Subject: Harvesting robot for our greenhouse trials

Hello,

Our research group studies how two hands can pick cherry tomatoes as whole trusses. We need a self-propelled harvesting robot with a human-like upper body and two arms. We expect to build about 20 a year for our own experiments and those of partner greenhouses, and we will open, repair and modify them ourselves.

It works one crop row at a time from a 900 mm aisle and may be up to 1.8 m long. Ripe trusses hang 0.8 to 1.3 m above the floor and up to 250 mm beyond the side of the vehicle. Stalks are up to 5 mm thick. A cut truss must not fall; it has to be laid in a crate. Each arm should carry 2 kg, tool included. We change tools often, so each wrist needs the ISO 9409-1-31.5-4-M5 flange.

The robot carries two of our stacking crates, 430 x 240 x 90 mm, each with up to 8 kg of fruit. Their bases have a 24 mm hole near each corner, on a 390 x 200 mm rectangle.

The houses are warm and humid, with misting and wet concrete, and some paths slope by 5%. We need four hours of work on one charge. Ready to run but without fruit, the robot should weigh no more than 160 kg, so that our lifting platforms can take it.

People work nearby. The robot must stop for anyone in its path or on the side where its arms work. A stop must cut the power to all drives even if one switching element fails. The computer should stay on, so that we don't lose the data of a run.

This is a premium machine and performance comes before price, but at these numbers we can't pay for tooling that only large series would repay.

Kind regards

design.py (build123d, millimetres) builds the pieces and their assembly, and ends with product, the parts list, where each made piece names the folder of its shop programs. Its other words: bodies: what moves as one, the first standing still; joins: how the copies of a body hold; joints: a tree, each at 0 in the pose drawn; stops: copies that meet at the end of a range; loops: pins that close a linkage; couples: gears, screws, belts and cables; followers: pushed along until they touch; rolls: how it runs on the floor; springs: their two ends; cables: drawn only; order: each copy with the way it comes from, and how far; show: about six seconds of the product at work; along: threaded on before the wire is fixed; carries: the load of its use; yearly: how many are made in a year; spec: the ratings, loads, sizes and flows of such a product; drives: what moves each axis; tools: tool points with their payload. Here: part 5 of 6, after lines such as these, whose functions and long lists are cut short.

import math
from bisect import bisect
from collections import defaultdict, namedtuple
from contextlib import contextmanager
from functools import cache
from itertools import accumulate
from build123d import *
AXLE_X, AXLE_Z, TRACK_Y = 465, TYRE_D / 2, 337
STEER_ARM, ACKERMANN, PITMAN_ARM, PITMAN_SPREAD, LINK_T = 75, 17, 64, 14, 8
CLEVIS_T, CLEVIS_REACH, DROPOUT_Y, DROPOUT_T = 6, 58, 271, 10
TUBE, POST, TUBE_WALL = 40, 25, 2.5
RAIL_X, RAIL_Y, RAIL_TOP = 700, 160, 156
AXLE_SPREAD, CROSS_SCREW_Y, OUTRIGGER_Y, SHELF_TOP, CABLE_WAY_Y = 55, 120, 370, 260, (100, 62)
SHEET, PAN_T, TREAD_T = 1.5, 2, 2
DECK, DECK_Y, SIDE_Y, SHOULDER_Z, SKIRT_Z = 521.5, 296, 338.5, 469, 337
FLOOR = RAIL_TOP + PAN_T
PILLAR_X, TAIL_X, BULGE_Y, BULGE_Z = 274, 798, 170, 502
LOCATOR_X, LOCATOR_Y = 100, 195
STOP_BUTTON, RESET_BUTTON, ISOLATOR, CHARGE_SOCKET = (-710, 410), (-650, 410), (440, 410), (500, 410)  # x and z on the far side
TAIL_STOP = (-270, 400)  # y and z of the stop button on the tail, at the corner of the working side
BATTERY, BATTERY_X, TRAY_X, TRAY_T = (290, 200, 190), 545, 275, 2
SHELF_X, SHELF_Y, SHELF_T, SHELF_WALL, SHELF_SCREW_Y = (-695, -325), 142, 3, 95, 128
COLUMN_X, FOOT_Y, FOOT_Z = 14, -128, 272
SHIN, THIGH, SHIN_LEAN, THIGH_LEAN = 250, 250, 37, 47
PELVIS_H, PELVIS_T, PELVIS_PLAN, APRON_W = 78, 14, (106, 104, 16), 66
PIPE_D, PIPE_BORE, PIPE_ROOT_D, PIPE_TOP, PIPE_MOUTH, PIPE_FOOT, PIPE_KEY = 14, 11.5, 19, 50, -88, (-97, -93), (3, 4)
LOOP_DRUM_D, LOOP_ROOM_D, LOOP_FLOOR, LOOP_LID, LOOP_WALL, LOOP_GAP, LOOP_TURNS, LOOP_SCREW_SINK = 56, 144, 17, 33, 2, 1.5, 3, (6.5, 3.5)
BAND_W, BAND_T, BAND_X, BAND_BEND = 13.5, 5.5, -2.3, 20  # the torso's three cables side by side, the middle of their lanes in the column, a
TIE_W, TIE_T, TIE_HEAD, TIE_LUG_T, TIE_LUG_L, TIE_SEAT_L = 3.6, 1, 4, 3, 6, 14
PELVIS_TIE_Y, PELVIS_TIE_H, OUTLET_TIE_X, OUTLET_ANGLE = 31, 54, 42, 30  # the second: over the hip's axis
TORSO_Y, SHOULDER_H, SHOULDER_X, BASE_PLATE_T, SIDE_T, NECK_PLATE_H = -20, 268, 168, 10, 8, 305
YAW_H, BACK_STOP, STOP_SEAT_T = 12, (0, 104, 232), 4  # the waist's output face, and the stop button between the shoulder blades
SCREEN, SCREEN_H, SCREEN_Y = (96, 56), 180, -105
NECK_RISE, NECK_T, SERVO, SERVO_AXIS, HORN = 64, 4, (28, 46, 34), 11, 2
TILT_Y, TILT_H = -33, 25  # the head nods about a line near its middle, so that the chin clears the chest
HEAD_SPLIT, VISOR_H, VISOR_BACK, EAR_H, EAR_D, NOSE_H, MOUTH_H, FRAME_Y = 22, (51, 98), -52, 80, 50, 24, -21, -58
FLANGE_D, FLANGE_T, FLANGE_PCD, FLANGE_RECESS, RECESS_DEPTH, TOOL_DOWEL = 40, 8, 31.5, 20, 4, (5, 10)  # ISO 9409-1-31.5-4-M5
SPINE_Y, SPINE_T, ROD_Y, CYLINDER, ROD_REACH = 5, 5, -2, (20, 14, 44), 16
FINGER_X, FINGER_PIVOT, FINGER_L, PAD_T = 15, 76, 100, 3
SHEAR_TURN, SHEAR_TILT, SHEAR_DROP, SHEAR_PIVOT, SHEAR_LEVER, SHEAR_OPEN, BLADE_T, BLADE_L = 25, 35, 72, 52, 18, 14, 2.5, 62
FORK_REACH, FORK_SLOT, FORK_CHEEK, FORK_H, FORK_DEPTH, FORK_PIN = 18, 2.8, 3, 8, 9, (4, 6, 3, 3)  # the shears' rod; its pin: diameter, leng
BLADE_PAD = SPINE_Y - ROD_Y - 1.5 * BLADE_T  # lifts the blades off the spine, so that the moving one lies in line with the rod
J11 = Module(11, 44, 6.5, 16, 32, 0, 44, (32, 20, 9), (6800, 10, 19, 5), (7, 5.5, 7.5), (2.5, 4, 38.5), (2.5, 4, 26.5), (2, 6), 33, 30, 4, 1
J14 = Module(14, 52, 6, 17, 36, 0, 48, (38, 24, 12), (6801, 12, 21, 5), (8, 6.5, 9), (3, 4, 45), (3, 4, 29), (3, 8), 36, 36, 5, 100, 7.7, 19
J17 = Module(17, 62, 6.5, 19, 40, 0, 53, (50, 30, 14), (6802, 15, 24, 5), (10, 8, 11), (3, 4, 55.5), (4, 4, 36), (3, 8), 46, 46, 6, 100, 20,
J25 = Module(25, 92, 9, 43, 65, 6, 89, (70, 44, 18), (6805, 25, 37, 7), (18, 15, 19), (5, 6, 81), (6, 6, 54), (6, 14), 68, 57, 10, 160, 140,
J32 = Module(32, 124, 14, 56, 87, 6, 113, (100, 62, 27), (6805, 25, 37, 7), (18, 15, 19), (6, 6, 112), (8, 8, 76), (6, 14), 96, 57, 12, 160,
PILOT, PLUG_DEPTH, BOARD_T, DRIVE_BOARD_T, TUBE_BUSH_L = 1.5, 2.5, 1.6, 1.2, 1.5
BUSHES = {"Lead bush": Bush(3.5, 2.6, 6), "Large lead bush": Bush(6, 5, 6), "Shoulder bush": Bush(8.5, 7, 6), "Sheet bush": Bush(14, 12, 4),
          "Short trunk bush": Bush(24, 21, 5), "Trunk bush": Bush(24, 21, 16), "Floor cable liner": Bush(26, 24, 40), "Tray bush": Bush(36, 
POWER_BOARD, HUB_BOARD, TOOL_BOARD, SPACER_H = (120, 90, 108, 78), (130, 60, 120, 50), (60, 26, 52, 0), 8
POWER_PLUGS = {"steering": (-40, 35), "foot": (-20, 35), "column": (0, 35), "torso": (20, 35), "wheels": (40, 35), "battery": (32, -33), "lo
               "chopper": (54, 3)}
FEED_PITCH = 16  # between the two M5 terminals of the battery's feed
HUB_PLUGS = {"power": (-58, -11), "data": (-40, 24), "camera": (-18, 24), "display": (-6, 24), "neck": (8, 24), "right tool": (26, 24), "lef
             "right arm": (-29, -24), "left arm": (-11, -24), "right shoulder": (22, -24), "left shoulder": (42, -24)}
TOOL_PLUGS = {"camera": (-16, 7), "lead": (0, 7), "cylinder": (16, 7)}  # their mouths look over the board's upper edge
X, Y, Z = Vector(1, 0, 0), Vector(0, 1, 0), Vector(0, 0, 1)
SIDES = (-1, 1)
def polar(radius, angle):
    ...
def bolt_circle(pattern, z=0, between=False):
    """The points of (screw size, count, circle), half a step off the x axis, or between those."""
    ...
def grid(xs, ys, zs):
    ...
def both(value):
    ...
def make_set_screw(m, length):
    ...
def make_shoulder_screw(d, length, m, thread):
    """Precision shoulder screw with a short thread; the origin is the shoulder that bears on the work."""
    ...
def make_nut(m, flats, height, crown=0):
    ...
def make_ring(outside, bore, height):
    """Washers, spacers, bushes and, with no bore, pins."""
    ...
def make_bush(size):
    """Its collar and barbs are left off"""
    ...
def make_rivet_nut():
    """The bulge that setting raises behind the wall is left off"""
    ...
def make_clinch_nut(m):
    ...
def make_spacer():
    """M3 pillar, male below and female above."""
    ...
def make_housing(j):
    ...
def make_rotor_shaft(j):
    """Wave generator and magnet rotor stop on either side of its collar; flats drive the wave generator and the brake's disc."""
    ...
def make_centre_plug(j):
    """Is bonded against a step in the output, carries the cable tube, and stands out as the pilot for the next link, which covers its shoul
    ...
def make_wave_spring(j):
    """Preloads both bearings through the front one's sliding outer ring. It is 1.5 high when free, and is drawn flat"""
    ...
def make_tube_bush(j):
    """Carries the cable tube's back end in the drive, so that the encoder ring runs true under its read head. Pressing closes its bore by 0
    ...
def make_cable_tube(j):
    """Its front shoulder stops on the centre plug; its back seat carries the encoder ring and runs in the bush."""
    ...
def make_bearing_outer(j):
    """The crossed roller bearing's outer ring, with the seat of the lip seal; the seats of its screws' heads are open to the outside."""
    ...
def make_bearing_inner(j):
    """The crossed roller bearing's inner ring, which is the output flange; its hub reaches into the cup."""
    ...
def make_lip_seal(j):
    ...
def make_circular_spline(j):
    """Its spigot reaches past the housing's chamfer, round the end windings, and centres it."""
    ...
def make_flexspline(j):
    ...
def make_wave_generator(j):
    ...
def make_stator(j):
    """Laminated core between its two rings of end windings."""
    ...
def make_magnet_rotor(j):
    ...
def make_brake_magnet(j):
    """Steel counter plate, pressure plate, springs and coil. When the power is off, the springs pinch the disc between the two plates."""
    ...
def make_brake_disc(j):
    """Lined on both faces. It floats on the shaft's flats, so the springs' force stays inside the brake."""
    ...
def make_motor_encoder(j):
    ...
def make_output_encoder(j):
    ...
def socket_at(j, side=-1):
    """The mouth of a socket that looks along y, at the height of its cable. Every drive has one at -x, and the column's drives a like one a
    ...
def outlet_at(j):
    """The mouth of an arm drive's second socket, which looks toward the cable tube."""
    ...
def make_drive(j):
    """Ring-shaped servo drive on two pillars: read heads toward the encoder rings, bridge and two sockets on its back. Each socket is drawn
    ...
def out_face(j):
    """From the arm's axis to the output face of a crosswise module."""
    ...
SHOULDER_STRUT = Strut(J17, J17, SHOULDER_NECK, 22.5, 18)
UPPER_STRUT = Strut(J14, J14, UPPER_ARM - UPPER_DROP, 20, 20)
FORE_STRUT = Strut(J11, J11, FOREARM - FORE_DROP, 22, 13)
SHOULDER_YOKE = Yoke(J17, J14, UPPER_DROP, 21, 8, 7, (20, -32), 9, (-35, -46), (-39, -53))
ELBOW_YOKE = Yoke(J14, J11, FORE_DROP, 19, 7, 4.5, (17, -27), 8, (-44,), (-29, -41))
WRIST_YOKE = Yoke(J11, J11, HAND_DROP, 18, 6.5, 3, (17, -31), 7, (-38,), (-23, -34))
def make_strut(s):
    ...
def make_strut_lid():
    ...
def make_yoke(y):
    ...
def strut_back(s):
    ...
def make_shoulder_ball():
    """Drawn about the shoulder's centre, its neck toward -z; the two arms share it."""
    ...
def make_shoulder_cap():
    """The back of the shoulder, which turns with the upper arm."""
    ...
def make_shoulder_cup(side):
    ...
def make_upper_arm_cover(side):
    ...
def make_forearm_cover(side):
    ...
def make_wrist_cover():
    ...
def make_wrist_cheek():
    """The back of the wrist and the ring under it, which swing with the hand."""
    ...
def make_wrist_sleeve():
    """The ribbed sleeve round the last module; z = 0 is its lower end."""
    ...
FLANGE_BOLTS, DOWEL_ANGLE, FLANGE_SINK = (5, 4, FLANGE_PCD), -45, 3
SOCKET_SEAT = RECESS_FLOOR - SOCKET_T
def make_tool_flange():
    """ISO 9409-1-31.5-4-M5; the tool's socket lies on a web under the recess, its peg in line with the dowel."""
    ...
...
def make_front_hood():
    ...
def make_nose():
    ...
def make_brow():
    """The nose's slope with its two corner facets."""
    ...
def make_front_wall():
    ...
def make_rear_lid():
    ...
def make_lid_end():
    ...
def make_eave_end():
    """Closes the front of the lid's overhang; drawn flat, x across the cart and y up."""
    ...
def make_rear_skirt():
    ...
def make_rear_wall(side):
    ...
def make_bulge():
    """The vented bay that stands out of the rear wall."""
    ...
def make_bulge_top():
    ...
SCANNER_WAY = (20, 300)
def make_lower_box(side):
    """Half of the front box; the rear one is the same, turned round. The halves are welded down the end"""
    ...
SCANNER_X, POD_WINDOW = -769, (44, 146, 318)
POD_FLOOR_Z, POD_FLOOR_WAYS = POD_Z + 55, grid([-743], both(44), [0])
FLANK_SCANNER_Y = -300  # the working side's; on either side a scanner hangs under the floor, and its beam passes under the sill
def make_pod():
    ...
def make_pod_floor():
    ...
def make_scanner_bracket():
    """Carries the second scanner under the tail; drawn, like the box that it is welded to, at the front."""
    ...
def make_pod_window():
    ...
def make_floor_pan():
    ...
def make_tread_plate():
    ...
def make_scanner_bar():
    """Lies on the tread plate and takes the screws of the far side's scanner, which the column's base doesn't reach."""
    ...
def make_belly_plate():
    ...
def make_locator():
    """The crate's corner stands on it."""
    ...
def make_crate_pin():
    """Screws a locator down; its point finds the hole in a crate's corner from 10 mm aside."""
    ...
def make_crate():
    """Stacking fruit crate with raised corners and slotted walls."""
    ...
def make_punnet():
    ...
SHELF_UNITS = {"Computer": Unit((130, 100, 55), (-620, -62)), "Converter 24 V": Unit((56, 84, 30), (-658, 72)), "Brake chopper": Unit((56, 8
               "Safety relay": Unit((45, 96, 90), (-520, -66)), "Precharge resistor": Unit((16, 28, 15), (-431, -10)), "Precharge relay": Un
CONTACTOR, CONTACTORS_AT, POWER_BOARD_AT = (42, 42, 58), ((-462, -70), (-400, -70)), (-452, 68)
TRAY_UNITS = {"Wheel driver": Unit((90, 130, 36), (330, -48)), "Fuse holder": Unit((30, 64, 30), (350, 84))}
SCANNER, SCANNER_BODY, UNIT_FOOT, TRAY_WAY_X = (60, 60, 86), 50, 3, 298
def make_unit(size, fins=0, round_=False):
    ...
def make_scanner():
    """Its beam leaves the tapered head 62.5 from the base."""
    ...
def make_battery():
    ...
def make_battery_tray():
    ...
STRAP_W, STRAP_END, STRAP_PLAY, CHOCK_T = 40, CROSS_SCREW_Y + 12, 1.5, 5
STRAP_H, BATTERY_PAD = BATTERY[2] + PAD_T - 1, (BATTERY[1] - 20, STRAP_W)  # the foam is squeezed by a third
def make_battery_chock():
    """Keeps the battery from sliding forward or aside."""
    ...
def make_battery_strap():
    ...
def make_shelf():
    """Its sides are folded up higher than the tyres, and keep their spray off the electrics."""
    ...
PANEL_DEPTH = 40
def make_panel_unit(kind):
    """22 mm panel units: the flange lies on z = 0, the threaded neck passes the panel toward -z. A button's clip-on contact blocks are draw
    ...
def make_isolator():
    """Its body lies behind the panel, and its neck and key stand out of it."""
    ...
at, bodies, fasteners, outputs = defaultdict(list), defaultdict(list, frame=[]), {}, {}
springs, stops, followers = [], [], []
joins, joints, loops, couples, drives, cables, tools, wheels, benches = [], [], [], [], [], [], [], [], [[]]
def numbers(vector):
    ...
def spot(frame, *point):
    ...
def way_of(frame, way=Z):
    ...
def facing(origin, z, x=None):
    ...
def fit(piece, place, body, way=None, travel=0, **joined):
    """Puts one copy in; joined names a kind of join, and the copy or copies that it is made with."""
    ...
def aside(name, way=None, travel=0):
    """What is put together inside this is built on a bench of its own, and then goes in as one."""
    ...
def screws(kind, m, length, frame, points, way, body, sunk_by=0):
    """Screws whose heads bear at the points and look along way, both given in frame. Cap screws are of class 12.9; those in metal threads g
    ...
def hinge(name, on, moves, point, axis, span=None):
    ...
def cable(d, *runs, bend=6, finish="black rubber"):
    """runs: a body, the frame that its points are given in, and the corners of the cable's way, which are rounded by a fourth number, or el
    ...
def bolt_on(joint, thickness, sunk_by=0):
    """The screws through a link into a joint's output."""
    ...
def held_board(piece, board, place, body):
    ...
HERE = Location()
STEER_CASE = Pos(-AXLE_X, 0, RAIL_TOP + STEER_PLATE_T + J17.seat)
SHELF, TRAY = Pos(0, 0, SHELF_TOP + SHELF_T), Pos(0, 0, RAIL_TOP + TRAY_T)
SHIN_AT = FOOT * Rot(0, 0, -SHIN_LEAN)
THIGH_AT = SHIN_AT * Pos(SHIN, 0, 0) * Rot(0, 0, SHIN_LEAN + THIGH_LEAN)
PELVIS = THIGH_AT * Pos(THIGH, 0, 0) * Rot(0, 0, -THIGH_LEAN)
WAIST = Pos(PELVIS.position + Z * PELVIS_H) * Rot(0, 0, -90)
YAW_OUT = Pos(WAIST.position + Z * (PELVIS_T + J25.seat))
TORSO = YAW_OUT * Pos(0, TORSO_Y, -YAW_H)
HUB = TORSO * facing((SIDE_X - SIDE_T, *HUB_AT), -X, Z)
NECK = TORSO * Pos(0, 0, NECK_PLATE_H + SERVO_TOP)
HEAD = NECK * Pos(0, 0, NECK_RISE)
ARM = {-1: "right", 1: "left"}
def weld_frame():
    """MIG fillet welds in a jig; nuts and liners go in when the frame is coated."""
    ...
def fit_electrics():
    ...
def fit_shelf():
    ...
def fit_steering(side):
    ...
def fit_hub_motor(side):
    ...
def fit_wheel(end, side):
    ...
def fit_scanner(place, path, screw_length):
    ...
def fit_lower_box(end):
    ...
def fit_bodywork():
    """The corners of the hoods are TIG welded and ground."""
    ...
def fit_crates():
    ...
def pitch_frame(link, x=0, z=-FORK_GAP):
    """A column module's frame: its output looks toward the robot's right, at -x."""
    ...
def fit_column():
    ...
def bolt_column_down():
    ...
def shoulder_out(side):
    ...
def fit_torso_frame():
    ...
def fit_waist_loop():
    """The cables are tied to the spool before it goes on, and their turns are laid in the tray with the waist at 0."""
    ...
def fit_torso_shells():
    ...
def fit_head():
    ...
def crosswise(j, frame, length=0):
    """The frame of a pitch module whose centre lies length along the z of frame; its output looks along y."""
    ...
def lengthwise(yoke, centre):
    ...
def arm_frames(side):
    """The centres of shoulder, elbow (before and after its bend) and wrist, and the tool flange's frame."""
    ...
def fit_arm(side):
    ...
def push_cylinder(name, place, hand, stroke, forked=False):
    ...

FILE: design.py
def fit_shears(face, hand):
    under = face * Rot(0, 180, 0)
    line = under * SHEAR_FRAME
    forward, aside_ = way_of(line, X), way_of(line, Y)
    fixed = line * Pos(SHEAR_PIVOT, SPINE_Y - BLADE_PAD - BLADE_T, 0) * Rot(90, 0, 0)
    moving = fixed * Rot(0, 0, SHEAR_OPEN)
    with aside("shear saddle", way_of(face), 40):
        fit("Tool plug", face, hand, way_of(face, -Z), 45, glue=fit("Shear saddle", under, hand))
    screws("ISO4762", 5, 14, face, bolt_circle(FLANGE_BOLTS, SADDLE_T, between=True), Z, hand)
    with aside("shears", way_of(line, -Z), 90):
        fit("Shear spine", line * Pos(0, SPINE_Y + SPINE_T, 0) * Rot(90, 0, 0), hand)
        fit("Fixed blade", fixed, hand, -aside_, 30)
        with aside("moving jaw", -aside_, 30):
            fit("Moving blade", moving, "blade")
            clamp = fit("Clamp block moving", moving, "blade", -aside_, 15)
            screws("ISO7380", 2.5, 8, moving, grid(CLAMP_X, [10], [0]), -Z, "blade")
            anvil = fit("Clamp pad", moving * facing((CLAMP_MIDDLE, PAD_T - EDGE_Y, CLAMP_Z), -Y, X), "blade", -aside_, 15, glue=clamp)
        collar = fit("Thrust collar", fixed * Pos(0, 0, BLADE_T), hand, -aside_, 15)
        fit("Disc spring", fixed * Pos(0, 0, BLADE_T + THRUST_COLLAR[2]), hand, -aside_, 15)
        fit("Shoulder screw 6x10", fixed * Pos(0, 0, -BLADE_T), hand, -aside_, 25)
        low, high = ((SPRING_X, y, CLAMP_Z) for y in (SPRING_LOW, SPRING_HIGH))
        with aside("clamp lever", -aside_, 30):
            lever = fit("Clamp lever", fixed, "clamp lever")
            pad = fit("Clamp pad", fixed * LEVER_SEAT * facing((0, 0, 0), Y, X), "clamp lever", -aside_, 15, glue=lever)
            screws("ISO4762", 3, 5, fixed, [low], Y, "clamp lever")
        fit("Shoulder screw 6x14", fixed * Pos(*BLADE_SCREW, -BLADE_T), hand, -aside_, 25)
        spring = fit("Clamp spring", fixed * facing(low, Y), hand, way_of(fixed, Y), 10)
        with aside("spring seat", way_of(fixed, Y), 25):
            fit("Clamp block fixed", fixed, hand)
            screws("ISO4762", 3, 5, fixed, [high], -Y, hand)
        screws("ISO7380", 3, 12, fixed * Pos(0, 0, -SPINE_T), SPRING_SEAT_SCREWS, -Z, hand)
        push_cylinder("shears", line * Pos(shear_cylinder_x(), ROD_Y, SHEAR_LEVER) * Rot(0, 90, 0), hand, (-4.5, 4.4), forked=True)
        held_board("Tool board", TOOL_BOARD, line * TOOL_BOARD_SEAT, hand)
        for piece, way, travel in (("head", forward, 120), ("body", -forward, 150), ("band", -forward, 80), ("pod", -forward, 50)):
            fit(f"Shear {piece}", line, hand, way, travel)
        screws("ISO7380", 4, 8, line, [(SHEAR_SCREWS[piece], SPINE_Y + SPINE_T + 3, -10) for piece in ("head", "band", "pod")], Y, hand)
        fit("Pivot cap", line * facing((SHEAR_PIVOT, -PIVOT_CAP[1], 0), -Y), hand, -aside_, 15, snap="Shear head-1")
    screws("ISO7380", 4, 20, line, [(x, SADDLE_Y + 6, -10) for x in SHEAR_SCREWS["saddle"]], Y, hand)
    screws("TAPPING", 2.9, 13, line * Pos(0, -6, 0), [SADDLE_SCREW], -Y, hand)
    with aside("wrist camera", forward, 30):
        camera = line * CAMERA_SEAT
        fit("Camera mast", line, hand)
        fit("Wrist camera", camera, hand, way_of(camera), 30)
        screws("ISO7380", 3, 8, camera, grid(both(WRIST_CAMERA[3] / 2), [0], [-MAST_T]), -Z, hand)
    screws("TAPPING", 2.9, 9.5, line * Pos(MAST_T, 0, 0), MAST_SCREWS, X, hand)
    hinge("clamp", hand, "clamp lever", spot(fixed, *BLADE_SCREW, CLAMP_Z), way_of(fixed), (-CLAMP_SWING, 0))
    stops.append({"joint": "clamp", "at": 0, "between": [lever, collar]})
    followers.append({"joint": "clamp", "between": [pad, anvil], "toward": 1})
    springs.append({"copy": spring, "from": [hand, numbers(spot(fixed, high))], "to": ["clamp lever", numbers(spot(fixed, low))]})
    hinge("blade", hand, "blade", fixed.position, way_of(fixed))
    loops.append({"between": ["blade", "shears rod"], "type": "slot", "at": numbers(spot(fixed, shear_pin(), SHEAR_LEVER, BLADE_T / 2)), "axis": numbers(way_of(fixed)), "along": numbers(way_of(moving, Vector(*polar(1, 80))))})
    tools.append({"on": "Fixed blade-1", "at": numbers(spot(fixed, CLAMP_MIDDLE, 0, 0)), "payload_kg": 1.4})  # 2 kg less the shears


weld_frame()
fit_electrics()
fit_lower_box(1)
for side in SIDES:
    fit_hub_motor(side)
fit_shelf()
fit_lower_box(-1)
for side in SIDES:
    fit_steering(side)
fit_bodywork()
for end, side, _ in grid(SIDES, SIDES, [0]):
    fit_wheel(end, side)
with aside("column", Z, 400):
    fit_column()
bolt_column_down()
fit_scanner(facing((COLUMN_X, FLANK_SCANNER_Y, RAIL_TOP), -Z, Y), [-Z * 50, -Y * 150], 12)
fit("Scanner bar", Pos(COLUMN_X, -FLANK_SCANNER_Y, FLOOR + TREAD_T), "frame", Z, 50)
fit_scanner(facing((COLUMN_X, -FLANK_SCANNER_Y, RAIL_TOP), -Z, -Y), [-Z * 50, Y * 150], 12)
with aside("torso frame", Z, 150):
    fit_torso_frame()
bolt_on("waist yaw", BASE_PLATE_T, PIPE_TOP - BASE_PLATE_T)
fit_waist_loop()
fit_torso_shells()
fit_head()
for side in SIDES:
    fit_arm(side)
fit_crates()


# ---------------------------------------------------------------- wiring
def plug(j, run, side=-1, aside_=0):
    """A lead's straight run into a drive's socket."""
    x, y, z = socket_at(j, side)
    return (x + aside_, y + run, z), (x + aside_, y, z)


def rise(x, y, z, to):
    """A lead that leaves an upright terminal."""
    return (x, y, z), (x, y, to)


FOOT_LOOP = 100  # the trunks' loop stands out so far behind their hole in the base, which leaves them slack when the shin is upright


def waist_loop(lane, x, y, arch, riser, *onward):
    """One cable from its lane in the pelvis up the standpipe at x, y, over an arch down to the spool, round the loop, and up from the tray's outlet to the height of riser and any corners onward.
    From the spool's tie to the outlet's the three stand on edge as one band, in a flat braided sleeve that is stitched between them and is left off"""
    up, inner, outer, count = lane - BAND_X, (LOOP_DRUM_D + BAND_T) / 2, (LOOP_ROOM_D - BAND_T) / 2, 8 * LOOP_TURNS
    low, tied, lying, bend = PELVIS_TIE_H - HIP_DROP, BAND_Z + up, LOOP_FLOOR + BAND_W / 2 + up, BAND_BEND - up
    inlet, outlet = (-bend - TIE_LUG_L / 2, -inner), (OUTLET_TIE_X + bend + TIE_LUG_L / 2, -outer)
    radii = [inner + (outer - inner) * k / (count - 1) for k in range(count)]
    spiral = [(*polar(r / math.cos(math.pi / 8), 45 * (k + 0.5) - 90), lying if 0 < k < count - 1 else tied, r) for k, r in enumerate(radii)]
    pipe = [(lane, PELVIS_TIE_Y - 5, low), (x, y, low, BAND_BEND), (x, y, arch), (*inlet, arch), (*inlet, tied, bend)]
    return ("pelvis", YAW_OUT, *pipe, *spiral[:count // 2]), ("torso", YAW_OUT, *spiral[count // 2:], (*outlet, tied, bend), (*outlet, riser), *onward)


def wire_cart():
    deck, low, top, wall = TRAY.position.Z, RAIL_Z, SHELF.position.Z, SIDE_Y + SHEET - PANEL_DEPTH
    board = lambda name, to, dx=0, dy=0: rise(POWER_BOARD_AT[0] + POWER_PLUGS[name][0] + dx, POWER_BOARD_AT[1] + POWER_PLUGS[name][1] + dy, top + SPACER_H + BOARD_T, to)
    unit = lambda name, dx, dy, to: rise(*(a + b for a, b in zip({**SHELF_UNITS, **TRAY_UNITS}[name].at, (dx, dy))), (top + SHELF_UNITS[name].size[2]) if name in SHELF_UNITS else deck + TRAY_UNITS[name].size[2], to)
    stud = lambda k, dx, dy, to: rise(CONTACTORS_AT[k][0] + dx, CONTACTORS_AT[k][1] + dy, top + CONTACTOR[2], to)
    pole = lambda side, to, dx=0: rise(BATTERY_X + 30 - BATTERY[0] / 2 + dx, side * 50, deck + BATTERY[2] + 8, to)
    panel_back = lambda x, z, dx=0: ((x + dx, wall, z), (x + dx, wall - 60, z))
    front_edge = lambda y, z, dy, dz: ((SHELF_X[1] + 9 + dz, y, z), (SHELF_X[1] + 9 + dz, CABLE_WAY_Y[0] + dy, low - dz))
    rear_hole = lambda dy, dz, to: ((TRAY_WAY_X + 3 + dz, CABLE_WAY_Y[0] + dy, low - dz), (TRAY_WAY_X + 3 + dz, CABLE_WAY_Y[0] + dy, to))
    lay = lambda d, *points, **look: cable(d, ("frame", HERE, *points), bend=4, **look)
    lay(5.5, *pole(1, 390), *unit("Fuse holder", 0, -20, 390)[::-1], finish="red rubber")
    lay(5.5, *unit("Fuse holder", 0, 20, 300), (ISOLATOR[0] - 20, 110, ISOLATOR[1]), *panel_back(*ISOLATOR, -5)[::-1], finish="red rubber")
    lay(5.5, *stud(0, -12, 0, 400), *front_edge(20, 400, -4.5, -4.5)[:1], (SHELF_X[1] + 4.5, 20, 220), *front_edge(0, 0, -4.5, -4.5)[1:], *rear_hole(-4.5, -4.5, 330), (TRAY_WAY_X + 20, 80, 450), (ISOLATOR[0] + 5, 120, 450), *panel_back(*ISOLATOR, 5)[::-1], finish="red rubber")
    lay(5.5, *stud(0, 12, 0, 350), (CONTACTORS_AT[1][0] + 12, CONTACTORS_AT[1][1], 350), stud(1, 12, 0, 0)[0], finish="red rubber")
    lay(5.5, *stud(1, -12, 0, 375), *board("battery", 375, FEED_PITCH / 2)[::-1], finish="red rubber")
    lay(5.5, *board("battery", 345, -FEED_PITCH / 2), *front_edge(104.5, 345, 4.5, -4.5), *rear_hole(4.5, -4.5, 420), *pole(-1, 420)[::-1])
    lay(2.4, *stud(1, 12, 8, 334), *unit("Precharge relay", 0, -8, 334)[::-1], finish="red rubber")
    lay(2.4, *unit("Precharge relay", 0, 8, 306), *unit("Precharge resistor", 0, 8, 306)[::-1], finish="red rubber")
    lay(2.4, *unit("Precharge resistor", 0, -8, 334), *stud(1, -12, 8, 334)[::-1], finish="red rubber")
    lay(5, *board("chopper", 360), *unit("Brake chopper", 16, 0, 360)[::-1])
    lay(3, *stud(0, -12, 8, 345), *board("logic in", 345)[::-1], finish="red rubber")
    lay(6, *panel_back(*CHARGE_SOCKET), *rise(CROSS_X[1] - STRAP_W, 0, deck + BATTERY[2], CHARGE_SOCKET[1])[::-1])
    lay(6, *board("wheels", 315), *front_edge(103, 315, -4, 4.5), *rear_hole(-4, 4.5, 240), *unit("Wheel driver", 4.5, 40, 240)[::-1])
    for side in SIDES:
        axle = DROPOUT_Y + DROPOUT_T - 26
        lay(5.5, *unit("Wheel driver", 31.5, -20 + 20 * side, 225), (385, side * 125, 225), (AXLE_X, side * 125, 200), (AXLE_X, side * 200, AXLE_Z + 4), (AXLE_X, side * (axle - 12), AXLE_Z), (AXLE_X, side * (TRACK_Y - 20), AXLE_Z))
    lay(3.2, *board("steering", 325), (SHELF_X[1] + 12, 120, 325), (SHELF_X[1] + 12, 120, 180), (-AXLE_X - 10, 95, 180), *(spot(STEER_CASE, q) for q in plug(J17, 80)))
    lay(4, *board("converter", 324), *unit("Converter 24 V", 0, -30, 324)[::-1])
    lay(4, *unit("Converter 24 V", -16, -15, 350), *unit("Computer", -60, 35, 350)[::-1])
    lay(3, *unit("Converter 24 V", 16, 20, 385), *unit("Safety relay", -12, 36, 385)[::-1])
    lay(3, *unit("Computer", 60, 35, 345), *board("computer", 345)[::-1])
    for k in (0, 1):
        lay(3, *unit("Safety relay", 12, -20 - 14 * k, 380 + 8 * k), *stud(k, 0, -14, 380 + 8 * k)[::-1])
    lay(3, *unit("Safety relay", 12, -6, 412), *unit("Precharge relay", 9, 0, 412)[::-1])
    lay(3, *unit("Safety relay", 12, 36, 372), *unit("Brake chopper", 0, -30, 372)[::-1])
    lay(3, *unit("Safety relay", -12, -20, 372), *unit("Computer", 60, -24, 372)[::-1])
    lay(4, *panel_back(*STOP_BUTTON), *unit("Safety relay", 0, 18, STOP_BUTTON[1])[::-1])
    lay(3, *panel_back(*RESET_BUTTON), (RESET_BUTTON[0], 110, 398), *unit("Safety relay", 0, 27, 398)[::-1])
    for k, name in enumerate(("steering", "foot", "column", "wheels")):  # the CAN pair of each branch, from its plug to the bus
        lay(1.5, *board("CAN branches", 303 + 3 * k, dy=6 - 4 * k), *board(name, 303 + 3 * k, -4.5)[::-1], finish="yellow rubber")
    lay(4, *unit("Safety relay", 0, 0, 420), *front_edge(104, 420, 4, 4.5), *rear_hole(4, 4.5, 465), (620, 100, 465), (660, *TAIL_STOP), (TAIL_X + SHEET - PANEL_DEPTH, *TAIL_STOP))

    def to_scanner(end, side, z):
        """Through the box's end, and down behind the beam to the scanner's body."""
        (y, high), (x, wide, _), mid = SCANNER_WAY, POD_FLOOR_WAYS[-1], POD_FLOOR_Z - SCANNER_BODY / 2
        body = Vector(SCANNER_X, 0) + Vector(x - SCANNER_X, wide).normalized() * SCANNER[0] / 2
        return [(-end * a, side * b, c) for a, b, c in ((-708, y, z), (-708, y, high), (-762, y, high), (-762, y, high - 30), (x, wide, POD_FLOOR_Z + 30), (x, wide, mid), (body.X, body.Y, mid))]

    lay(3.5, *unit("Safety relay", -12, 9, 400), *to_scanner(-1, 1, 400))
    lay(3.5, *unit("Computer", -60, 0, 365), *to_scanner(-1, -1, 365))
    for start, side in ((unit("Safety relay", 12, 9, 430), 1), (unit("Computer", -60, -20, 440), -1)):
        lay(3.5, *start, *front_edge(CABLE_WAY_Y[0] + 9 * side, start[1][2], 9 * side, 0), *rear_hole(9 * side, 0, 480), *to_scanner(1, side, 480))

    def to_column(start, dy, dz):
        return "frame", HERE, *start, (SHELF_X[1] + 9 + dz, CABLE_WAY_Y[1] + dy, start[1][2]), (SHELF_X[1] + 9 + dz, CABLE_WAY_Y[1] + dy, low - dz), (FLOOR_TUBE_X[0] + 60, CABLE_WAY_Y[1] + dy, low - dz)

    under_rail, body = RAIL_TOP - TUBE - 2, RAIL_TOP - SCANNER_BODY / 2
    lay(3.5, *to_column(unit("Safety relay", -12, -6, 405), -7, -5)[2:], (FLOOR_TUBE_X[0] + 60, -90, under_rail), (FLOOR_TUBE_X[0] + 60, -205, under_rail), (COLUMN_X, -225, body), (COLUMN_X, FLANK_SCANNER_Y + SCANNER[0] / 2, body))
    lay(3.5, *unit("Safety relay", 0, -14, 450), *front_edge(118, 450, 18, 9), (-250, 118, low - 9), (-180, CABLE_WAY_Y[0], low - 9), (FLOOR_TUBE_X[0] + 60, CABLE_WAY_Y[0], low - 9),
        (FLOOR_TUBE_X[0] + 60, 125, under_rail), (FLOOR_TUBE_X[0] + 60, 205, under_rail), (COLUMN_X, 225, body), (COLUMN_X, -FLANK_SCANNER_Y - SCANNER[0] / 2, body))
    foot_hole = (COLUMN_X + FOOT_CABLE_HOLES[1][0], FOOT_Y)
    foot = pitch_frame(SHIN_AT, 0, DRIVE_OUT - 1)
    cable(4.5, to_column(board("foot", 305), 0, -6), ("frame", HERE, (*foot_hole, low - 6), (*foot_hole, FLOOR + 30), (foot_hole[0] + 6, FOOT_Y + 30, FOOT_Z - 60)),
          ("shin", foot, (socket_at(J32)[0], 20, -J32.length - 29), *plug(J32, 15)), bend=3.1)
    floor = lambda z: ("frame", HERE, *rise(COLUMN_X + z, FOOT_Y + TRUNK_HOLE, low - 6, FLOOR + 30), (COLUMN_X + z, FOOT_Y + TRUNK_HOLE + FOOT_LOOP, FLOOR + 80))
    into_shin = lambda z: ("shin", SHIN_AT, (SHIN_WAYS[0] - 3, -120, z), (SHIN_WAYS[0] - 3, -50, z))
    knee_loop = lambda z: (("shin", SHIN_AT, (SHIN_WAYS[1] + 3, -50, z), (SHIN_WAYS[1] + 3, -88, z), (SHIN + 30, -88, z)), ("thigh", THIGH_AT, (-30, -88, z), (THIGH_WAYS[0] - 2, -88, z), (THIGH_WAYS[0] - 2, -10, z), (THIGH_WAYS[1] + 2, -10, z), (THIGH_WAYS[1] + 2, -100, z)))
    hip_loop = lambda z: ("pelvis", PELVIS, (56, -120, z), (PELVIS_TIE_H, -50, z))
    back_stop = ("torso", TORSO, (0, 30, BACK_STOP[2]), (0, BACK_STOP[1] - PANEL_DEPTH, BACK_STOP[2]))
    for d, start, z, way, end in ((5.5, board("torso", 335), -6.2, (-2.6, 0.2, 71, 94, (26, -69, 94)), hub_plug("power", 50)), (4.5, unit("Computer", 60, 15, 365), -1.1, (2.4, -2.2, 65, 84), hub_plug("data", 45)),
                                  (3, unit("Safety relay", 0, -42, 395), 2.8, (3.8, 1.2, 69, 78), back_stop)):
        cable(d, to_column(start, z, 2), floor(z), into_shin(z), ("shin", SHIN_AT, (SHIN_WAYS[0] - 3, -17, z), (SHIN_WAYS[1] + 3, -21, z)), *knee_loop(z), hip_loop(z), *waist_loop(z, *way), end, bend=4.5)
    knee, hip, yaw = pitch_frame(THIGH_AT) * Rot(0, 0, KNEE_TURN), pitch_frame(THIGH_AT, THIGH), WAIST * Pos(0, 0, PELVIS_T + J25.seat)
    bus, lane, apart, under_cap = 4.5, 6.7, 2.3, IDLE_OUT + 7.2
    cap_way = lambda y: [(SHIN + polar(*KNEE_CAP)[0] - 1, polar(*KNEE_CAP)[1] + y, z) for z in (lane + 10, under_cap)] + [(SHIN - 46, -6.5 + y, under_cap)]
    cable(bus, to_column(board("column", 325), lane, 2), floor(lane), into_shin(lane), ("shin", SHIN_AT, (SHIN_WAYS[0] - 3, -14, lane), *cap_way(apart)), ("thigh", knee, *plug(J25, 9)), bend=3.1)
    cable(bus, ("thigh", knee, *plug(J25, 9, 1)[::-1]), ("shin", SHIN_AT, *cap_way(-apart)[::-1], (SHIN_WAYS[1], -24, lane)), *knee_loop(lane), hip_loop(lane),
          ("pelvis", PELVIS, (HIP_CAP[0] + 1, -apart, 10), (HIP_CAP[0] + 1, -apart, under_cap), (40, -apart, under_cap)), ("thigh", hip, *plug(J25, 11)), bend=3.1)
    cable(bus, ("thigh", hip, *plug(J25, 10, 1)[::-1]), ("pelvis", PELVIS, (38, apart, under_cap), (HIP_CAP[0] + 1, apart, under_cap), (HIP_CAP[0] + 1, apart, 32)), ("pelvis", yaw, *plug(J25, 8, 1)), bend=3.1)


def hub_plug(name, height, dy=0):
    x, y = HUB_PLUGS[name]
    return "torso", HUB, (x, y + dy, height), (x, y + dy, SPACER_H + BOARD_T)


def from_hub(name, height, dy=0):
    body, frame, *points = hub_plug(name, height, dy)
    return body, frame, *points[::-1]

def wire_head():
    neck_way = lambda x: ("torso", TORSO, (x, NECK_WAY_Y, NECK_PLATE_H - 50), (x, NECK_WAY_Y, NECK_PLATE_H + 30))
    cable(3, from_hub("display", 50), ("torso", TORSO, (20, -50, SCREEN_H), (20, DISPLAY_Y + DISPLAY[2], SCREEN_H)))
    servo_end, camera_low, way_h = SERVO[1] - SERVO_AXIS, CAMERA_SCREWS[0][2] - HEAD_CAMERA[1] / 2, FRAME_WAY[2] - 2
    cable(2.4, from_hub("neck", 50, -1.5), ("torso", TORSO, (-3, NECK_WAY_Y + 2, NECK_PLATE_H - 50), (-3, NECK_WAY_Y + 2, NECK_PLATE_H + 14), (-3, servo_end, NECK_PLATE_H + 16)))
    cable(2.4, from_hub("neck", 56, 1.5), neck_way(0), ("neck", NECK, (0, 36, 40), (0, 36, NECK_RISE + TILT_H), (0, TILT_Y + servo_end, NECK_RISE + TILT_H)))
    cable(3, from_hub("camera", 62), neck_way(3.2), ("neck", NECK, (6, 42, 40), (6, 42, NECK_RISE + TILT_H + 14)), ("head", HEAD, (0, 10, way_h + 22), (0, FRAME_Y + 22, way_h), (0, FRAME_Y - 13, way_h), (0, FRAME_Y - 13, camera_low)))
    for x, finish in ((-1, "black rubber"), (1, "red rubber")):
        cable(1, ("head", HEAD * Pos(x, 0, 0), MICROPHONE, (0, FRAME_Y - 21, NOSE_H), (0, FRAME_Y - 21, camera_low)), finish=finish)


BUS_D, FEED_D, CAN_D, TOOL_D, LANE = 2.6, 2.2, 1.2, {-1: 2.4, 1: 1.8}, 1.4


def wire_arm(side):
    """The bus goes from drive to drive, and the tool's lead beside it; both pass along every axis, where they twist. A feed of its own passes the shoulder to the five drives beyond."""
    arm = ARM[side]
    shoulder, elbow, forearm, wrist, flange = arm_frames(side)
    link = ["torso", *(f"{arm} {name}" for name in ("shoulder", "shoulder yoke", "upper arm", "forearm", "wrist", "wrist yoke", "hand"))]
    struts = [(SHOULDER_STRUT, shoulder_out(side)), (UPPER_STRUT, lengthwise(SHOULDER_YOKE, shoulder)), (FORE_STRUT, lengthwise(ELBOW_YOKE, forearm))]
    yokes = [(SHOULDER_YOKE, shoulder), (ELBOW_YOKE, forearm), (WRIST_YOKE, wrist)]
    cases = [(J17, shoulder_out(side))] + [case for (s, out), (y, centre) in zip(struts, yokes) for case in ((s.holds, crosswise(s.holds, out, s.length)), (y.holds, lengthwise(y, centre)))]

    def along(k, x, bus=False, up=0):
        """From the output of axis k to the back of the next module, in the lane x and so much inside the bends; a bus arrives at the height of its socket."""
        if k % 2:
            yoke, centre = yokes[k // 2]
            face, back = out_face(yoke.on), out_face(yoke.on) + yoke.on.plate
            gap = -yoke.drop + (-socket_at(yoke.holds)[2] if bus else yoke.holds.length + 5.5)
            return link[k + 1], centre, (-x, face - 10, 0), (-x, back + 4, 0), (-x, back + 1.6, -18), (-x, back + 1.6, gap + 1.4), (-x, yoke.haunch[0] - 1, gap)
        strut, out = struts[k // 2]
        back, way = strut_back(strut), math.copysign(1, x)
        ways = {0: [(x, -up, 10 + up), (x, up - back - 4, 10.5 + up), (x + way * 4.5, -back - 6.3, 22)], 2: [(x, 0, 30), (x, -6, strut.length - 58), (x, -back - 7, strut.length - 34)],
                4: [(x, 0, 5.2), (way * 15.5, -6, 10), (way * 15.5, -back - 7, 9.5)]}
        return link[k + 1], out, (x, -up, -10), *ways[k]

    def through(k, x, y):
        """Past the back of module k into its tube."""
        j, case = cases[k]
        return link[k], case, *[(x, y, -j.length - 30)] * (k == 0), (x, y, -j.length - 4.2), (x, y, 12 - j.length)

    def onward(k):
        """From the second socket of module k into its tube, along the far wall, which leaves room for the bend."""
        (j, case), lane = cases[k], -BUS_D / 2
        (x, _, z), far = outlet_at(j), -math.sqrt((j.tube[1] / 2 + lane) ** 2 - lane ** 2)
        return link[k], case, (x, lane, z), (far, lane, z - 0.3), (far, lane, 12 - j.length)

    into = lambda k, run, aside_=0: (link[k], cases[k][1], *plug(cases[k][0], run, aside_=aside_))
    cable(BUS_D, from_hub(f"{arm} shoulder", 42), (link[0], cases[0][1], (socket_at(J17)[0], 22, -J17.length - 22)), into(0, 14))
    cable(BUS_D, onward(0), along(0, -1.9), into(1, 5), bend=3.1)
    cable(FEED_D, from_hub(f"{arm} arm", 46), through(0, -1.2, 1.8), along(0, 0.1, up=1.6), through(1, -1.2, 1.8), along(1, -2, True), into(2, 4, -1.5), bend=3.1)
    cable(CAN_D, onward(1), along(1, -0.2, True), into(2, 4, 1.5), bend=3.1)
    for k in range(2, 6):
        cable(BUS_D, onward(k), along(k, -BUS_D / 2, True), into(k + 1, 3), bend=3)
    cable(CAN_D, onward(6), (link[7], flange, (-LANE, 0, -12), (-LANE, 0, SOCKET_SEAT)), bend=3.1)
    tool = [run for k, x in enumerate((1.9, 1.8, LANE, LANE, LANE, LANE)) for run in (through(k, 1.3 * (k < 2), 1.8 if k < 2 else LANE), along(k, x))]
    cable(TOOL_D[side], from_hub(f"{arm} tool", 50), *tool, through(6, 0, LANE), (link[7], flange, (LANE, 0, -12), (LANE, 0, SOCKET_SEAT)), bend=3.1)
    face = flange * Pos(0, 0, FLANGE_T)
    if side > 0:
        cable(FEED_D, (link[7], face, (0, 0, 3), (0, 0, FINGER_PIVOT - ROD_REACH - CYLINDER[2])))
    else:
        line, back = face * Rot(0, 180, 0) * SHEAR_FRAME, shear_cylinder_x() - CYLINDER[2]
        port, y = spot(CAMERA_SEAT, ROD_Y, -WRIST_CAMERA[1] / 2, WRIST_CAMERA[2] / 2), SPINE_Y - SPACER_H - BOARD_T
        board = lambda name, d, to: [(TOOL_BOARD_AT[0] + TOOL_PLUGS[name][0], y - d / 2, z) for z in (TOOL_BOARD_AT[1] + TOOL_BOARD[1] / 2 - 1, to)]
        cable(BUS_D, (link[7], face, (0, 0, 3), (0, 0, 12)), (link[7], line, (-25, 0.5, 35), (-23, 0.5, 24.2), *board("lead", BUS_D, 24.2)[::-1]), bend=3.1)
        cable(FEED_D, (link[7], line, *board("cylinder", FEED_D, 21), (back, ROD_Y, 21)), bend=3.1)
        cable(TOOL_D[side], (link[7], line, *board("camera", TOOL_D[side], 27), (-26, -4.5, 27), (-26, -4.5, 46), (port.X, ROD_Y, 46), tuple(port)), bend=3.1)


wire_cart()
wire_head()
for side in SIDES:
    wire_arm(side)

if __name__ == "__main__":
    assembly = Compound(children=[
        *[place * make_rail() for place in at["Rail"]],  # Rail
        *[place * make_cross_tube() for place in at["Cross tube"]],  # Cross tube
        *[place * make_floor_tube() for place in at["Floor tube"]],  # Floor tube
        *[place * make_outrigger() for place in at["Outrigger"]],  # Outrigger
        *[place * make_plain_tube(TUBE, FRONT_STUB_L) for place in at["Front stub"]],  # Front stub
        *[place * make_clevis() for place in at["Clevis"]],  # Clevis
        *[place * make_gusset() for place in at["Gusset"]],  # Gusset
        *[place * make_plain_tube(TUBE, REAR_STUB_L) for place in at["Rear stub"]],  # Rear stub
        *[place * make_dropout() for place in at["Dropout"]],  # Dropout
        *[place * make_ring(*CRUSH_SLEEVE) for place in at["Crush sleeve"]],  # Crush sleeve
        *[place * make_plain_tube(POST, POST_L) for place in at["Post"]],  # Post
        *[place * make_light_tube(SHELF_TUBE_L, SHELF_SCREW_Y) for place in at["Shelf tube"]],  # Shelf tube
        *[place * make_light_tube(DECK_TUBE_L, LOCATOR_Y) for place in at["Deck tube"]],  # Deck tube
        *[place * make_rivet_nut() for place in at["Rivet nut M5"]],  # Rivet nut M5
        *[place * make_bush(BUSHES["Floor cable liner"]) for place in at["Floor cable liner"]],  # Floor cable liner
        *[place * make_steer_plate() for place in at["Steering plate"]],  # Steering plate
        *[place * make_steering_cap() for place in at["Steering cap"]],  # Steering cap
        *[place * make_bush(BUSHES["Lead bush"]) for place in at["Lead bush"]],  # Lead bush
        *[place * make_pitman_arm() for place in at["Pitman arm"]],  # Pitman arm
        *[place * make_battery_tray() for place in at["Battery tray"]],  # Battery tray
        *[place * make_clinch_nut(4) for place in at["Clinch nut M4"]],  # Clinch nut M4
        *[place * make_bush(BUSHES["Tray bush"]) for place in at["Tray bush"]],  # Tray bush
        *[place * make_unit(TRAY_UNITS["Wheel driver"].size, fins=9) for place in at["Wheel driver"]],  # Wheel driver
        *[place * make_unit(TRAY_UNITS["Fuse holder"].size) for place in at["Fuse holder"]],  # Fuse holder
        *[place * make_battery_chock() for place in at["Battery chock"]],  # Battery chock
        *[place * make_battery() for place in at["Battery"]],  # Battery
        *[place * make_battery_strap() for place in at["Battery strap"]],  # Battery strap
        *[place * make_pad(*BATTERY_PAD) for place in at["Battery pad"]],  # Battery pad
        *[place * make_lower_box(-1) for place in at["Lower box right"]],  # Lower box right
        *[place * make_lower_box(1) for place in at["Lower box left"]],  # Lower box left
        *[place * make_hub_stator() for place in at["Hub motor stator"]],  # Hub motor stator
        *[place * make_hub_bell() for place in at["Hub motor bell"]],  # Hub motor bell
        *[place * make_hub_rotor() for place in at["Hub motor rotor"]],  # Hub motor rotor
        *[place * make_nut(14, 21, 12) for place in at["Axle nut M14"]],  # Axle nut M14
        *[place * make_shelf() for place in at["Electrics shelf"]],  # Electrics shelf
        *[place * make_unit(SHELF_UNITS["Computer"].size, fins=11) for place in at["Computer"]],  # Computer
        *[place * make_unit(SHELF_UNITS["Converter 24 V"].size, fins=6) for place in at["Converter 24 V"]],  # Converter 24 V
        *[place * make_unit(SHELF_UNITS["Brake chopper"].size, fins=6) for place in at["Brake chopper"]],  # Brake chopper
        *[place * make_unit(SHELF_UNITS["Safety relay"].size) for place in at["Safety relay"]],  # Safety relay
        *[place * make_unit(SHELF_UNITS["Precharge resistor"].size) for place in at["Precharge resistor"]],  # Precharge resistor
        *[place * make_unit(SHELF_UNITS["Precharge relay"].size) for place in at["Precharge relay"]],  # Precharge relay
        *[place * make_unit(CONTACTOR, round_=True) for place in at["Contactor"]],  # Contactor
        *[place * make_spacer() for place in at["Spacer M3"]],  # Spacer M3
        *[place * make_board(POWER_BOARD) for place in at["Power board"]],  # Power board
        *[place * make_pod() for place in at["Sensor pod"]],  # Sensor pod
        *[place * make_pod_floor() for place in at["Pod floor"]],  # Pod floor
        *[place * make_clinch_nut(3) for place in at["Clinch nut M3"]],  # Clinch nut M3
        *[place * make_bush(BUSHES["Sheet bush"]) for place in at["Sheet bush"]],  # Sheet bush
        *[place * make_scanner() for place in at["Laser scanner"]],  # Laser scanner
        *[place * make_pod_window() for place in at["Pod window"]],  # Pod window
        *[place * make_scanner_bracket() for place in at["Scanner bracket"]],  # Scanner bracket
        *[place * make_knuckle(-1) for place in at["Knuckle right"]],  # Knuckle right
        *[place * make_ring(*KINGPIN_SPACER) for place in at["Kingpin spacer"]],  # Kingpin spacer
        *[place * make_stub_axle() for place in at["Stub axle"]],  # Stub axle
        *[place * make_ring(18, 12.1, CLEVIS_PLAY) for place in at["Kingpin shim"]],  # Kingpin shim
        *[place * make_nut(12, 18, 10.8, 3.6) for place in at["Lock nut M12"]],  # Lock nut M12
        *[place * make_tie_rod() for place in at["Tie rod"]],  # Tie rod
        *[place * make_ring(12.05, 10.05, LINK_T) for place in at["Tie rod bush"]],  # Tie rod bush
        *[place * make_shoulder_screw(10, 9, 8, 8) for place in at["Shoulder screw 10x9"]],  # Shoulder screw 10x9
        *[place * make_free_hub() for place in at["Free hub"]],  # Free hub
        *[place * make_ring(*AXLE_WASHER) for place in at["Washer M12"]],  # Washer M12
        *[place * make_ring(*HUB_SPACER) for place in at["Hub spacer"]],  # Hub spacer
        *[place * make_dust_shield() for place in at["Dust shield"]],  # Dust shield
        *[place * make_knuckle(1) for place in at["Knuckle left"]],  # Knuckle left
        *[place * make_floor_pan() for place in at["Floor pan"]],  # Floor pan
        *[place * make_tread_plate() for place in at["Tread plate"]],  # Tread plate
        *[place * make_scanner_bar() for place in at["Scanner bar"]],  # Scanner bar
        *[place * make_belly_plate() for place in at["Belly plate"]],  # Belly plate
        *[place * make_front_hood() for place in at["Front hood"]],  # Front hood
        *[place * make_front_wall() for place in at["Front wall"]],  # Front wall
        *[place * make_nose() for place in at["Nose"]],  # Nose
        *[place * make_brow() for place in at["Brow"]],  # Brow
        *[place * make_panel_unit("stop") for place in at["Stop button"]],  # Stop button
        *[place * make_nut(22, 27, 6) for place in at["Panel nut M22"]],  # Panel nut M22
        *[place * make_panel_unit("reset") for place in at["Reset button"]],  # Reset button
        *[place * make_hatch() for place in at["Service hatch"]],  # Service hatch
        *[place * make_rear_lid() for place in at["Rear lid"]],  # Rear lid
        *[place * make_lid_end() for place in at["Lid end"]],  # Lid end
        *[place * make_eave_end() for place in at["Eave end"]],  # Eave end
        *[place * make_rear_skirt() for place in at["Rear skirt"]],  # Rear skirt
        *[place * make_rear_wall(-1) for place in at["Rear wall right"]],  # Rear wall right
        *[place * make_rear_wall(1) for place in at["Rear wall left"]],  # Rear wall left
        *[place * make_bulge() for place in at["Bulge"]],  # Bulge
        *[place * make_bulge_top() for place in at["Bulge top"]],  # Bulge top
        *[place * make_isolator() for place in at["Isolator"]],  # Isolator
        *[place * make_panel_unit("socket") for place in at["Charge socket"]],  # Charge socket
        *[place * make_locator() for place in at["Crate locator"]],  # Crate locator
        *[place * make_crate_pin() for place in at["Crate pin"]],  # Crate pin
        *[place * make_rim() for place in at["Rim"]],  # Rim
        *[place * make_tyre() for place in at["Tyre"]],  # Tyre
        *[place * make_tyre_valve() for place in at["Tyre valve"]],  # Tyre valve
        *[place * make_thigh() for place in at["Thigh"]],  # Thigh
        *[place * make_bush(BUSHES["Short trunk bush"]) for place in at["Short trunk bush"]],  # Short trunk bush
        *[place * make_bush(BUSHES["Large lead bush"]) for place in at["Large lead bush"]],  # Large lead bush
        *[place * make_thigh_lid() for place in at["Thigh lid"]],  # Thigh lid
        *[place * make_shin_plate_left() for place in at["Shin plate left"]],  # Shin plate left
        *[place * make_bush(BUSHES["Plate bush"]) for place in at["Plate bush"]],  # Plate bush
        *[place * make_shin_core() for place in at["Shin core"]],  # Shin core
        *[place * make_bush(BUSHES["Trunk bush"]) for place in at["Trunk bush"]],  # Trunk bush
        *[place * make_shin_plate_right() for place in at["Shin plate right"]],  # Shin plate right
        *[place * make_pelvis_plate_right() for place in at["Pelvis plate right"]],  # Pelvis plate right
        *[place * make_pelvis_plate_left() for place in at["Pelvis plate left"]],  # Pelvis plate left
        *[place * make_cheek_right() for place in at["Cheek right"]],  # Cheek right
        *[place * make_cheek_left() for place in at["Cheek left"]],  # Cheek left
        *[place * make_drive_cap(KNEE_CAP) for place in at["Knee cap"]],  # Knee cap
        *[place * make_drive_cap(HIP_CAP) for place in at["Hip cap"]],  # Hip cap
        *[place * make_column_base() for place in at["Column base"]],  # Column base
        *[place * make_foot_cowl() for place in at["Foot cowl"]],  # Foot cowl
        *[place * make_cowl_side() for place in at["Cowl side"]],  # Cowl side
        *[place * make_arch_cover(-1) for place in at["Arch cover right"]],  # Arch cover right
        *[place * make_arch_cover(1) for place in at["Arch cover left"]],  # Arch cover left
        *[place * make_waist_plate() for place in at["Waist plate"]],  # Waist plate
        *[place * make_cable_standpipe() for place in at["Cable standpipe"]],  # Cable standpipe
        *[place * make_cable_spool() for place in at["Cable spool"]],  # Cable spool
        *[place * make_cable_tray() for place in at["Cable tray"]],  # Cable tray
        *[place * make_cable_tie() for place in at["Cable tie"]],  # Cable tie
        *[place * make_waist_cover() for place in at["Waist cover"]],  # Waist cover
        *[place * make_waist_panel() for place in at["Waist panel"]],  # Waist panel
        *[place * make_apron() for place in at["Apron"]],  # Apron
        *[place * make_nut(8, 13, 6.8, 2.4) for place in at["Lock nut M8"]],  # Lock nut M8
        *[place * make_neck_plate() for place in at["Neck plate"]],  # Neck plate
        *[place * make_bush(BUSHES["Neck cable liner"]) for place in at["Neck cable liner"]],  # Neck cable liner
        *[place * make_servo_case() for place in at["Neck servo"]],  # Neck servo
        *[place * make_servo_horn() for place in at["Neck servo horn"]],  # Neck servo horn
        *[place * make_torso_side() for place in at["Torso side"]],  # Torso side
        *[place * make_board(HUB_BOARD) for place in at["Hub board"]],  # Hub board
        *[place * make_torso_base() for place in at["Torso base"]],  # Torso base
        *[place * make_belt_shell() for place in at["Belt shell"]],  # Belt shell
        *[place * make_chest_shell() for place in at["Chest shell"]],  # Chest shell
        *[place * make_display() for place in at["Chest display"]],  # Chest display
        *[place * make_back_shell() for place in at["Back shell"]],  # Back shell
        *[place * make_neck_bracket() for place in at["Neck bracket"]],  # Neck bracket
        *[place * make_head_frame() for place in at["Head frame"]],  # Head frame
        *[place * make_depth_camera(*HEAD_CAMERA) for place in at["Head camera"]],  # Head camera
        *[place * make_face_shell() for place in at["Face shell"]],  # Face shell
        *[place * make_visor() for place in at["Visor"]],  # Visor
        *[place * make_mouth_lens() for place in at["Mouth lens"]],  # Mouth lens
        *[place * make_ring(5.9, 0, 4) for place in at["Microphone"]],  # Microphone
        *[place * make_skull_shell() for place in at["Skull shell"]],  # Skull shell
        *[place * make_ear() for place in at["Ear"]],  # Ear
        *[place * make_ring(*MAGNET) for place in at["Ear magnet"]],  # Ear magnet
        *[place * make_strut(SHOULDER_STRUT) for place in at["Shoulder strut"]],  # Shoulder strut
        *[place * make_bush(BUSHES["Shoulder bush"]) for place in at["Shoulder bush"]],  # Shoulder bush
        *[place * make_shoulder_ball() for place in at["Shoulder ball"]],  # Shoulder ball
        *[place * make_yoke(SHOULDER_YOKE) for place in at["Shoulder yoke"]],  # Shoulder yoke
        *[place * make_shoulder_cup(-1) for place in at["Shoulder cup right"]],  # Shoulder cup right
        *[place * make_strut(UPPER_STRUT) for place in at["Upper arm strut"]],  # Upper arm strut
        *[place * make_strut_lid() for place in at["Strut lid"]],  # Strut lid
        *[place * make_upper_arm_cover(-1) for place in at["Upper arm cover right"]],  # Upper arm cover right
        *[place * make_yoke(ELBOW_YOKE) for place in at["Elbow yoke"]],  # Elbow yoke
        *[place * make_strut(FORE_STRUT) for place in at["Wrist strut"]],  # Wrist strut
        *[place * make_forearm_cover(-1) for place in at["Forearm cover right"]],  # Forearm cover right
        *[place * make_wrist_cover() for place in at["Wrist cover"]],  # Wrist cover
        *[place * make_yoke(WRIST_YOKE) for place in at["Wrist yoke"]],  # Wrist yoke
        *[place * make_wrist_cheek() for place in at["Wrist cheek"]],  # Wrist cheek
        *[place * make_wrist_sleeve() for place in at["Wrist sleeve"]],  # Wrist sleeve
        *[place * make_set_screw(4, 8) for place in at["Set screw M4x8"]],  # Set screw M4x8
        *[place * make_tool_flange() for place in at["Tool flange"]],  # Tool flange
        *[place * make_tool_socket() for place in at["Tool socket"]],  # Tool socket
        *[place * make_tool_plug() for place in at["Tool plug"]],  # Tool plug
        *[place * make_shear_saddle() for place in at["Shear saddle"]],  # Shear saddle
        *[place * make_shear_spine() for place in at["Shear spine"]],  # Shear spine
        *[place * make_blade(False) for place in at["Fixed blade"]],  # Fixed blade
        *[place * make_spring_seat() for place in at["Clamp block fixed"]],  # Clamp block fixed
        *[place * make_pad(*CLAMP_PAD) for place in at["Clamp pad"]],  # Clamp pad
        *[place * make_blade(True) for place in at["Moving blade"]],  # Moving blade
        *[place * make_clamp_block() for place in at["Clamp block moving"]],  # Clamp block moving
        *[place * make_ring(*THRUST_COLLAR) for place in at["Thrust collar"]],  # Thrust collar
        *[place * make_disc_spring() for place in at["Disc spring"]],  # Disc spring
        *[place * make_shoulder_screw(6, 10, 5, 5) for place in at["Shoulder screw 6x10"]],  # Shoulder screw 6x10
        *[place * make_clamp_lever() for place in at["Clamp lever"]],  # Clamp lever
        *[place * make_clamp_spring() for place in at["Clamp spring"]],  # Clamp spring
        *[place * make_push_cylinder() for place in at["Push cylinder"]],  # Push cylinder
        *[place * make_push_rod() for place in at["Push rod"]],  # Push rod
        *[place * make_fork_rod() for place in at["Fork rod"]],  # Fork rod
        *[place * make_shoulder_screw(*FORK_PIN) for place in at["Shoulder screw 4x6"]],  # Shoulder screw 4x6
        *[place * make_board(TOOL_BOARD) for place in at["Tool board"]],  # Tool board
        *[place * make_shear_head() for place in at["Shear head"]],  # Shear head
        *[place * make_pivot_cap() for place in at["Pivot cap"]],  # Pivot cap
        *[place * make_shear_body() for place in at["Shear body"]],  # Shear body
        *[place * make_shear_band() for place in at["Shear band"]],  # Shear band
        *[place * make_shear_pod() for place in at["Shear pod"]],  # Shear pod
        *[place * make_camera_mast() for place in at["Camera mast"]],  # Camera mast
        *[place * make_depth_camera(*WRIST_CAMERA) for place in at["Wrist camera"]],  # Wrist camera
        *[place * make_shoulder_cap() for place in at["Shoulder cap"]],  # Shoulder cap
        *[place * make_shoulder_cup(1) for place in at["Shoulder cup left"]],  # Shoulder cup left
        *[place * make_upper_arm_cover(1) for place in at["Upper arm cover left"]],  # Upper arm cover left
        *[place * make_forearm_cover(1) for place in at["Forearm cover left"]],  # Forearm cover left
        *[place * make_gripper_frame() for place in at["Gripper frame"]],  # Gripper frame
        *[place * make_finger() for place in at["Finger"]],  # Finger
        *[place * make_pad(*FINGER_PAD) for place in at["Finger pad"]],  # Finger pad
        *[place * make_shoulder_screw(6, 14, 5, 5) for place in at["Shoulder screw 6x14"]],  # Shoulder screw 6x14
        *[place * make_ring(3, 0, 12) for place in at["Pin 3x12"]],  # Pin 3x12
        *[place * make_gripper_cover() for place in at["Gripper cover"]],  # Gripper cover
        *[place * make_crate() for place in at["Crate"]],  # Crate
        *[place * make_punnet() for place in at["Punnet"]],  # Punnet
        *[place * make_housing(J11) for place in at["Housing 11"]],  # Housing 11
        *[place * make_stator(J11) for place in at["Stator 11"]],  # Stator 11
        *[place * make_rotor_shaft(J11) for place in at["Rotor shaft 11"]],  # Rotor shaft 11
        *[place * make_magnet_rotor(J11) for place in at["Magnet rotor 11"]],  # Magnet rotor 11
        *[place * make_bearing_outer(J11) for place in at["Output bearing outer 11"]],  # Output bearing outer 11
        *[place * make_lip_seal(J11) for place in at["Lip seal 11"]],  # Lip seal 11
        *[place * make_circular_spline(J11) for place in at["Circular spline 11"]],  # Circular spline 11
        *[place * make_bearing_inner(J11) for place in at["Output bearing inner 11"]],  # Output bearing inner 11
        *[place * make_flexspline(J11) for place in at["Flexspline 11"]],  # Flexspline 11
        *[place * make_wave_generator(J11) for place in at["Wave generator 11"]],  # Wave generator 11
        *[place * make_centre_plug(J11) for place in at["Centre plug 11"]],  # Centre plug 11

        *[place * make_cable_tube(J11) for place in at["Cable tube 11"]],  # Cable tube 11
        *[place * make_brake_magnet(J11) for place in at["Brake magnet 11"]],  # Brake magnet 11
        *[place * make_brake_disc(J11) for place in at["Brake disc 11"]],  # Brake disc 11
        *[place * make_motor_encoder(J11) for place in at["Motor encoder ring 11"]],  # Motor encoder ring 11
        *[place * make_output_encoder(J11) for place in at["Output encoder ring 11"]],  # Output encoder ring 11
        *[place * make_drive(J11) for place in at["Servo drive 11"]],  # Servo drive 11
        *[place * make_wave_spring(J11) for place in at["Wave spring 11"]],  # Wave spring 11
        *[place * make_tube_bush(J11) for place in at["Tube bush 11"]],  # Tube bush 11
        *[place * make_housing(J14) for place in at["Housing 14"]],  # Housing 14
        *[place * make_stator(J14) for place in at["Stator 14"]],  # Stator 14
        *[place * make_rotor_shaft(J14) for place in at["Rotor shaft 14"]],  # Rotor shaft 14
        *[place * make_magnet_rotor(J14) for place in at["Magnet rotor 14"]],  # Magnet rotor 14
        *[place * make_bearing_outer(J14) for place in at["Output bearing outer 14"]],  # Output bearing outer 14
        *[place * make_lip_seal(J14) for place in at["Lip seal 14"]],  # Lip seal 14
        *[place * make_circular_spline(J14) for place in at["Circular spline 14"]],  # Circular spline 14
        *[place * make_bearing_inner(J14) for place in at["Output bearing inner 14"]],  # Output bearing inner 14
        *[place * make_flexspline(J14) for place in at["Flexspline 14"]],  # Flexspline 14
        *[place * make_wave_generator(J14) for place in at["Wave generator 14"]],  # Wave generator 14
        *[place * make_centre_plug(J14) for place in at["Centre plug 14"]],  # Centre plug 14
        *[place * make_cable_tube(J14) for place in at["Cable tube 14"]],  # Cable tube 14
        *[place * make_brake_magnet(J14) for place in at["Brake magnet 14"]],  # Brake magnet 14
        *[place * make_brake_disc(J14) for place in at["Brake disc 14"]],  # Brake disc 14
        *[place * make_motor_encoder(J14) for place in at["Motor encoder ring 14"]],  # Motor encoder ring 14
        *[place * make_output_encoder(J14) for place in at["Output encoder ring 14"]],  # Output encoder ring 14
        *[place * make_drive(J14) for place in at["Servo drive 14"]],  # Servo drive 14
        *[place * make_wave_spring(J14) for place in at["Wave spring 14"]],  # Wave spring 14
        *[place * make_tube_bush(J14) for place in at["Tube bush 14"]],  # Tube bush 14
        *[place * make_housing(J17) for place in at["Housing 17"]],  # Housing 17
        *[place * make_stator(J17) for place in at["Stator 17"]],  # Stator 17
        *[place * make_rotor_shaft(J17) for place in at["Rotor shaft 17"]],  # Rotor shaft 17
        *[place * make_magnet_rotor(J17) for place in at["Magnet rotor 17"]],  # Magnet rotor 17
        *[place * make_bearing_outer(J17) for place in at["Output bearing outer 17"]],  # Output bearing outer 17
        *[place * make_lip_seal(J17) for place in at["Lip seal 17"]],  # Lip seal 17
        *[place * make_circular_spline(J17) for place in at["Circular spline 17"]],  # Circular spline 17
        *[place * make_bearing_inner(J17) for place in at["Output bearing inner 17"]],  # Output bearing inner 17
        *[place * make_flexspline(J17) for place in at["Flexspline 17"]],  # Flexspline 17
        *[place * make_wave_generator(J17) for place in at["Wave generator 17"]],  # Wave generator 17
        *[place * make_centre_plug(J17) for place in at["Centre plug 17"]],  # Centre plug 17
        *[place * make_cable_tube(J17) for place in at["Cable tube 17"]],  # Cable tube 17
        *[place * make_brake_magnet(J17) for place in at["Brake magnet 17"]],  # Brake magnet 17
        *[place * make_brake_disc(J17) for place in at["Brake disc 17"]],  # Brake disc 17
        *[place * make_motor_encoder(J17) for place in at["Motor encoder ring 17"]],  # Motor encoder ring 17
        *[place * make_output_encoder(J17) for place in at["Output encoder ring 17"]],  # Output encoder ring 17
        *[place * make_drive(J17) for place in at["Servo drive 17"]],  # Servo drive 17
        *[place * make_wave_spring(J17) for place in at["Wave spring 17"]],  # Wave spring 17
        *[place * make_tube_bush(J17) for place in at["Tube bush 17"]],  # Tube bush 17
        *[place * make_housing(J25) for place in at["Housing 25"]],  # Housing 25
        *[place * make_stator(J25) for place in at["Stator 25"]],  # Stator 25
        *[place * make_rotor_shaft(J25) for place in at["Rotor shaft 25"]],  # Rotor shaft 25
        *[place * make_magnet_rotor(J25) for place in at["Magnet rotor 25"]],  # Magnet rotor 25
        *[place * make_bearing_outer(J25) for place in at["Output bearing outer 25"]],  # Output bearing outer 25
        *[place * make_lip_seal(J25) for place in at["Lip seal 25"]],  # Lip seal 25
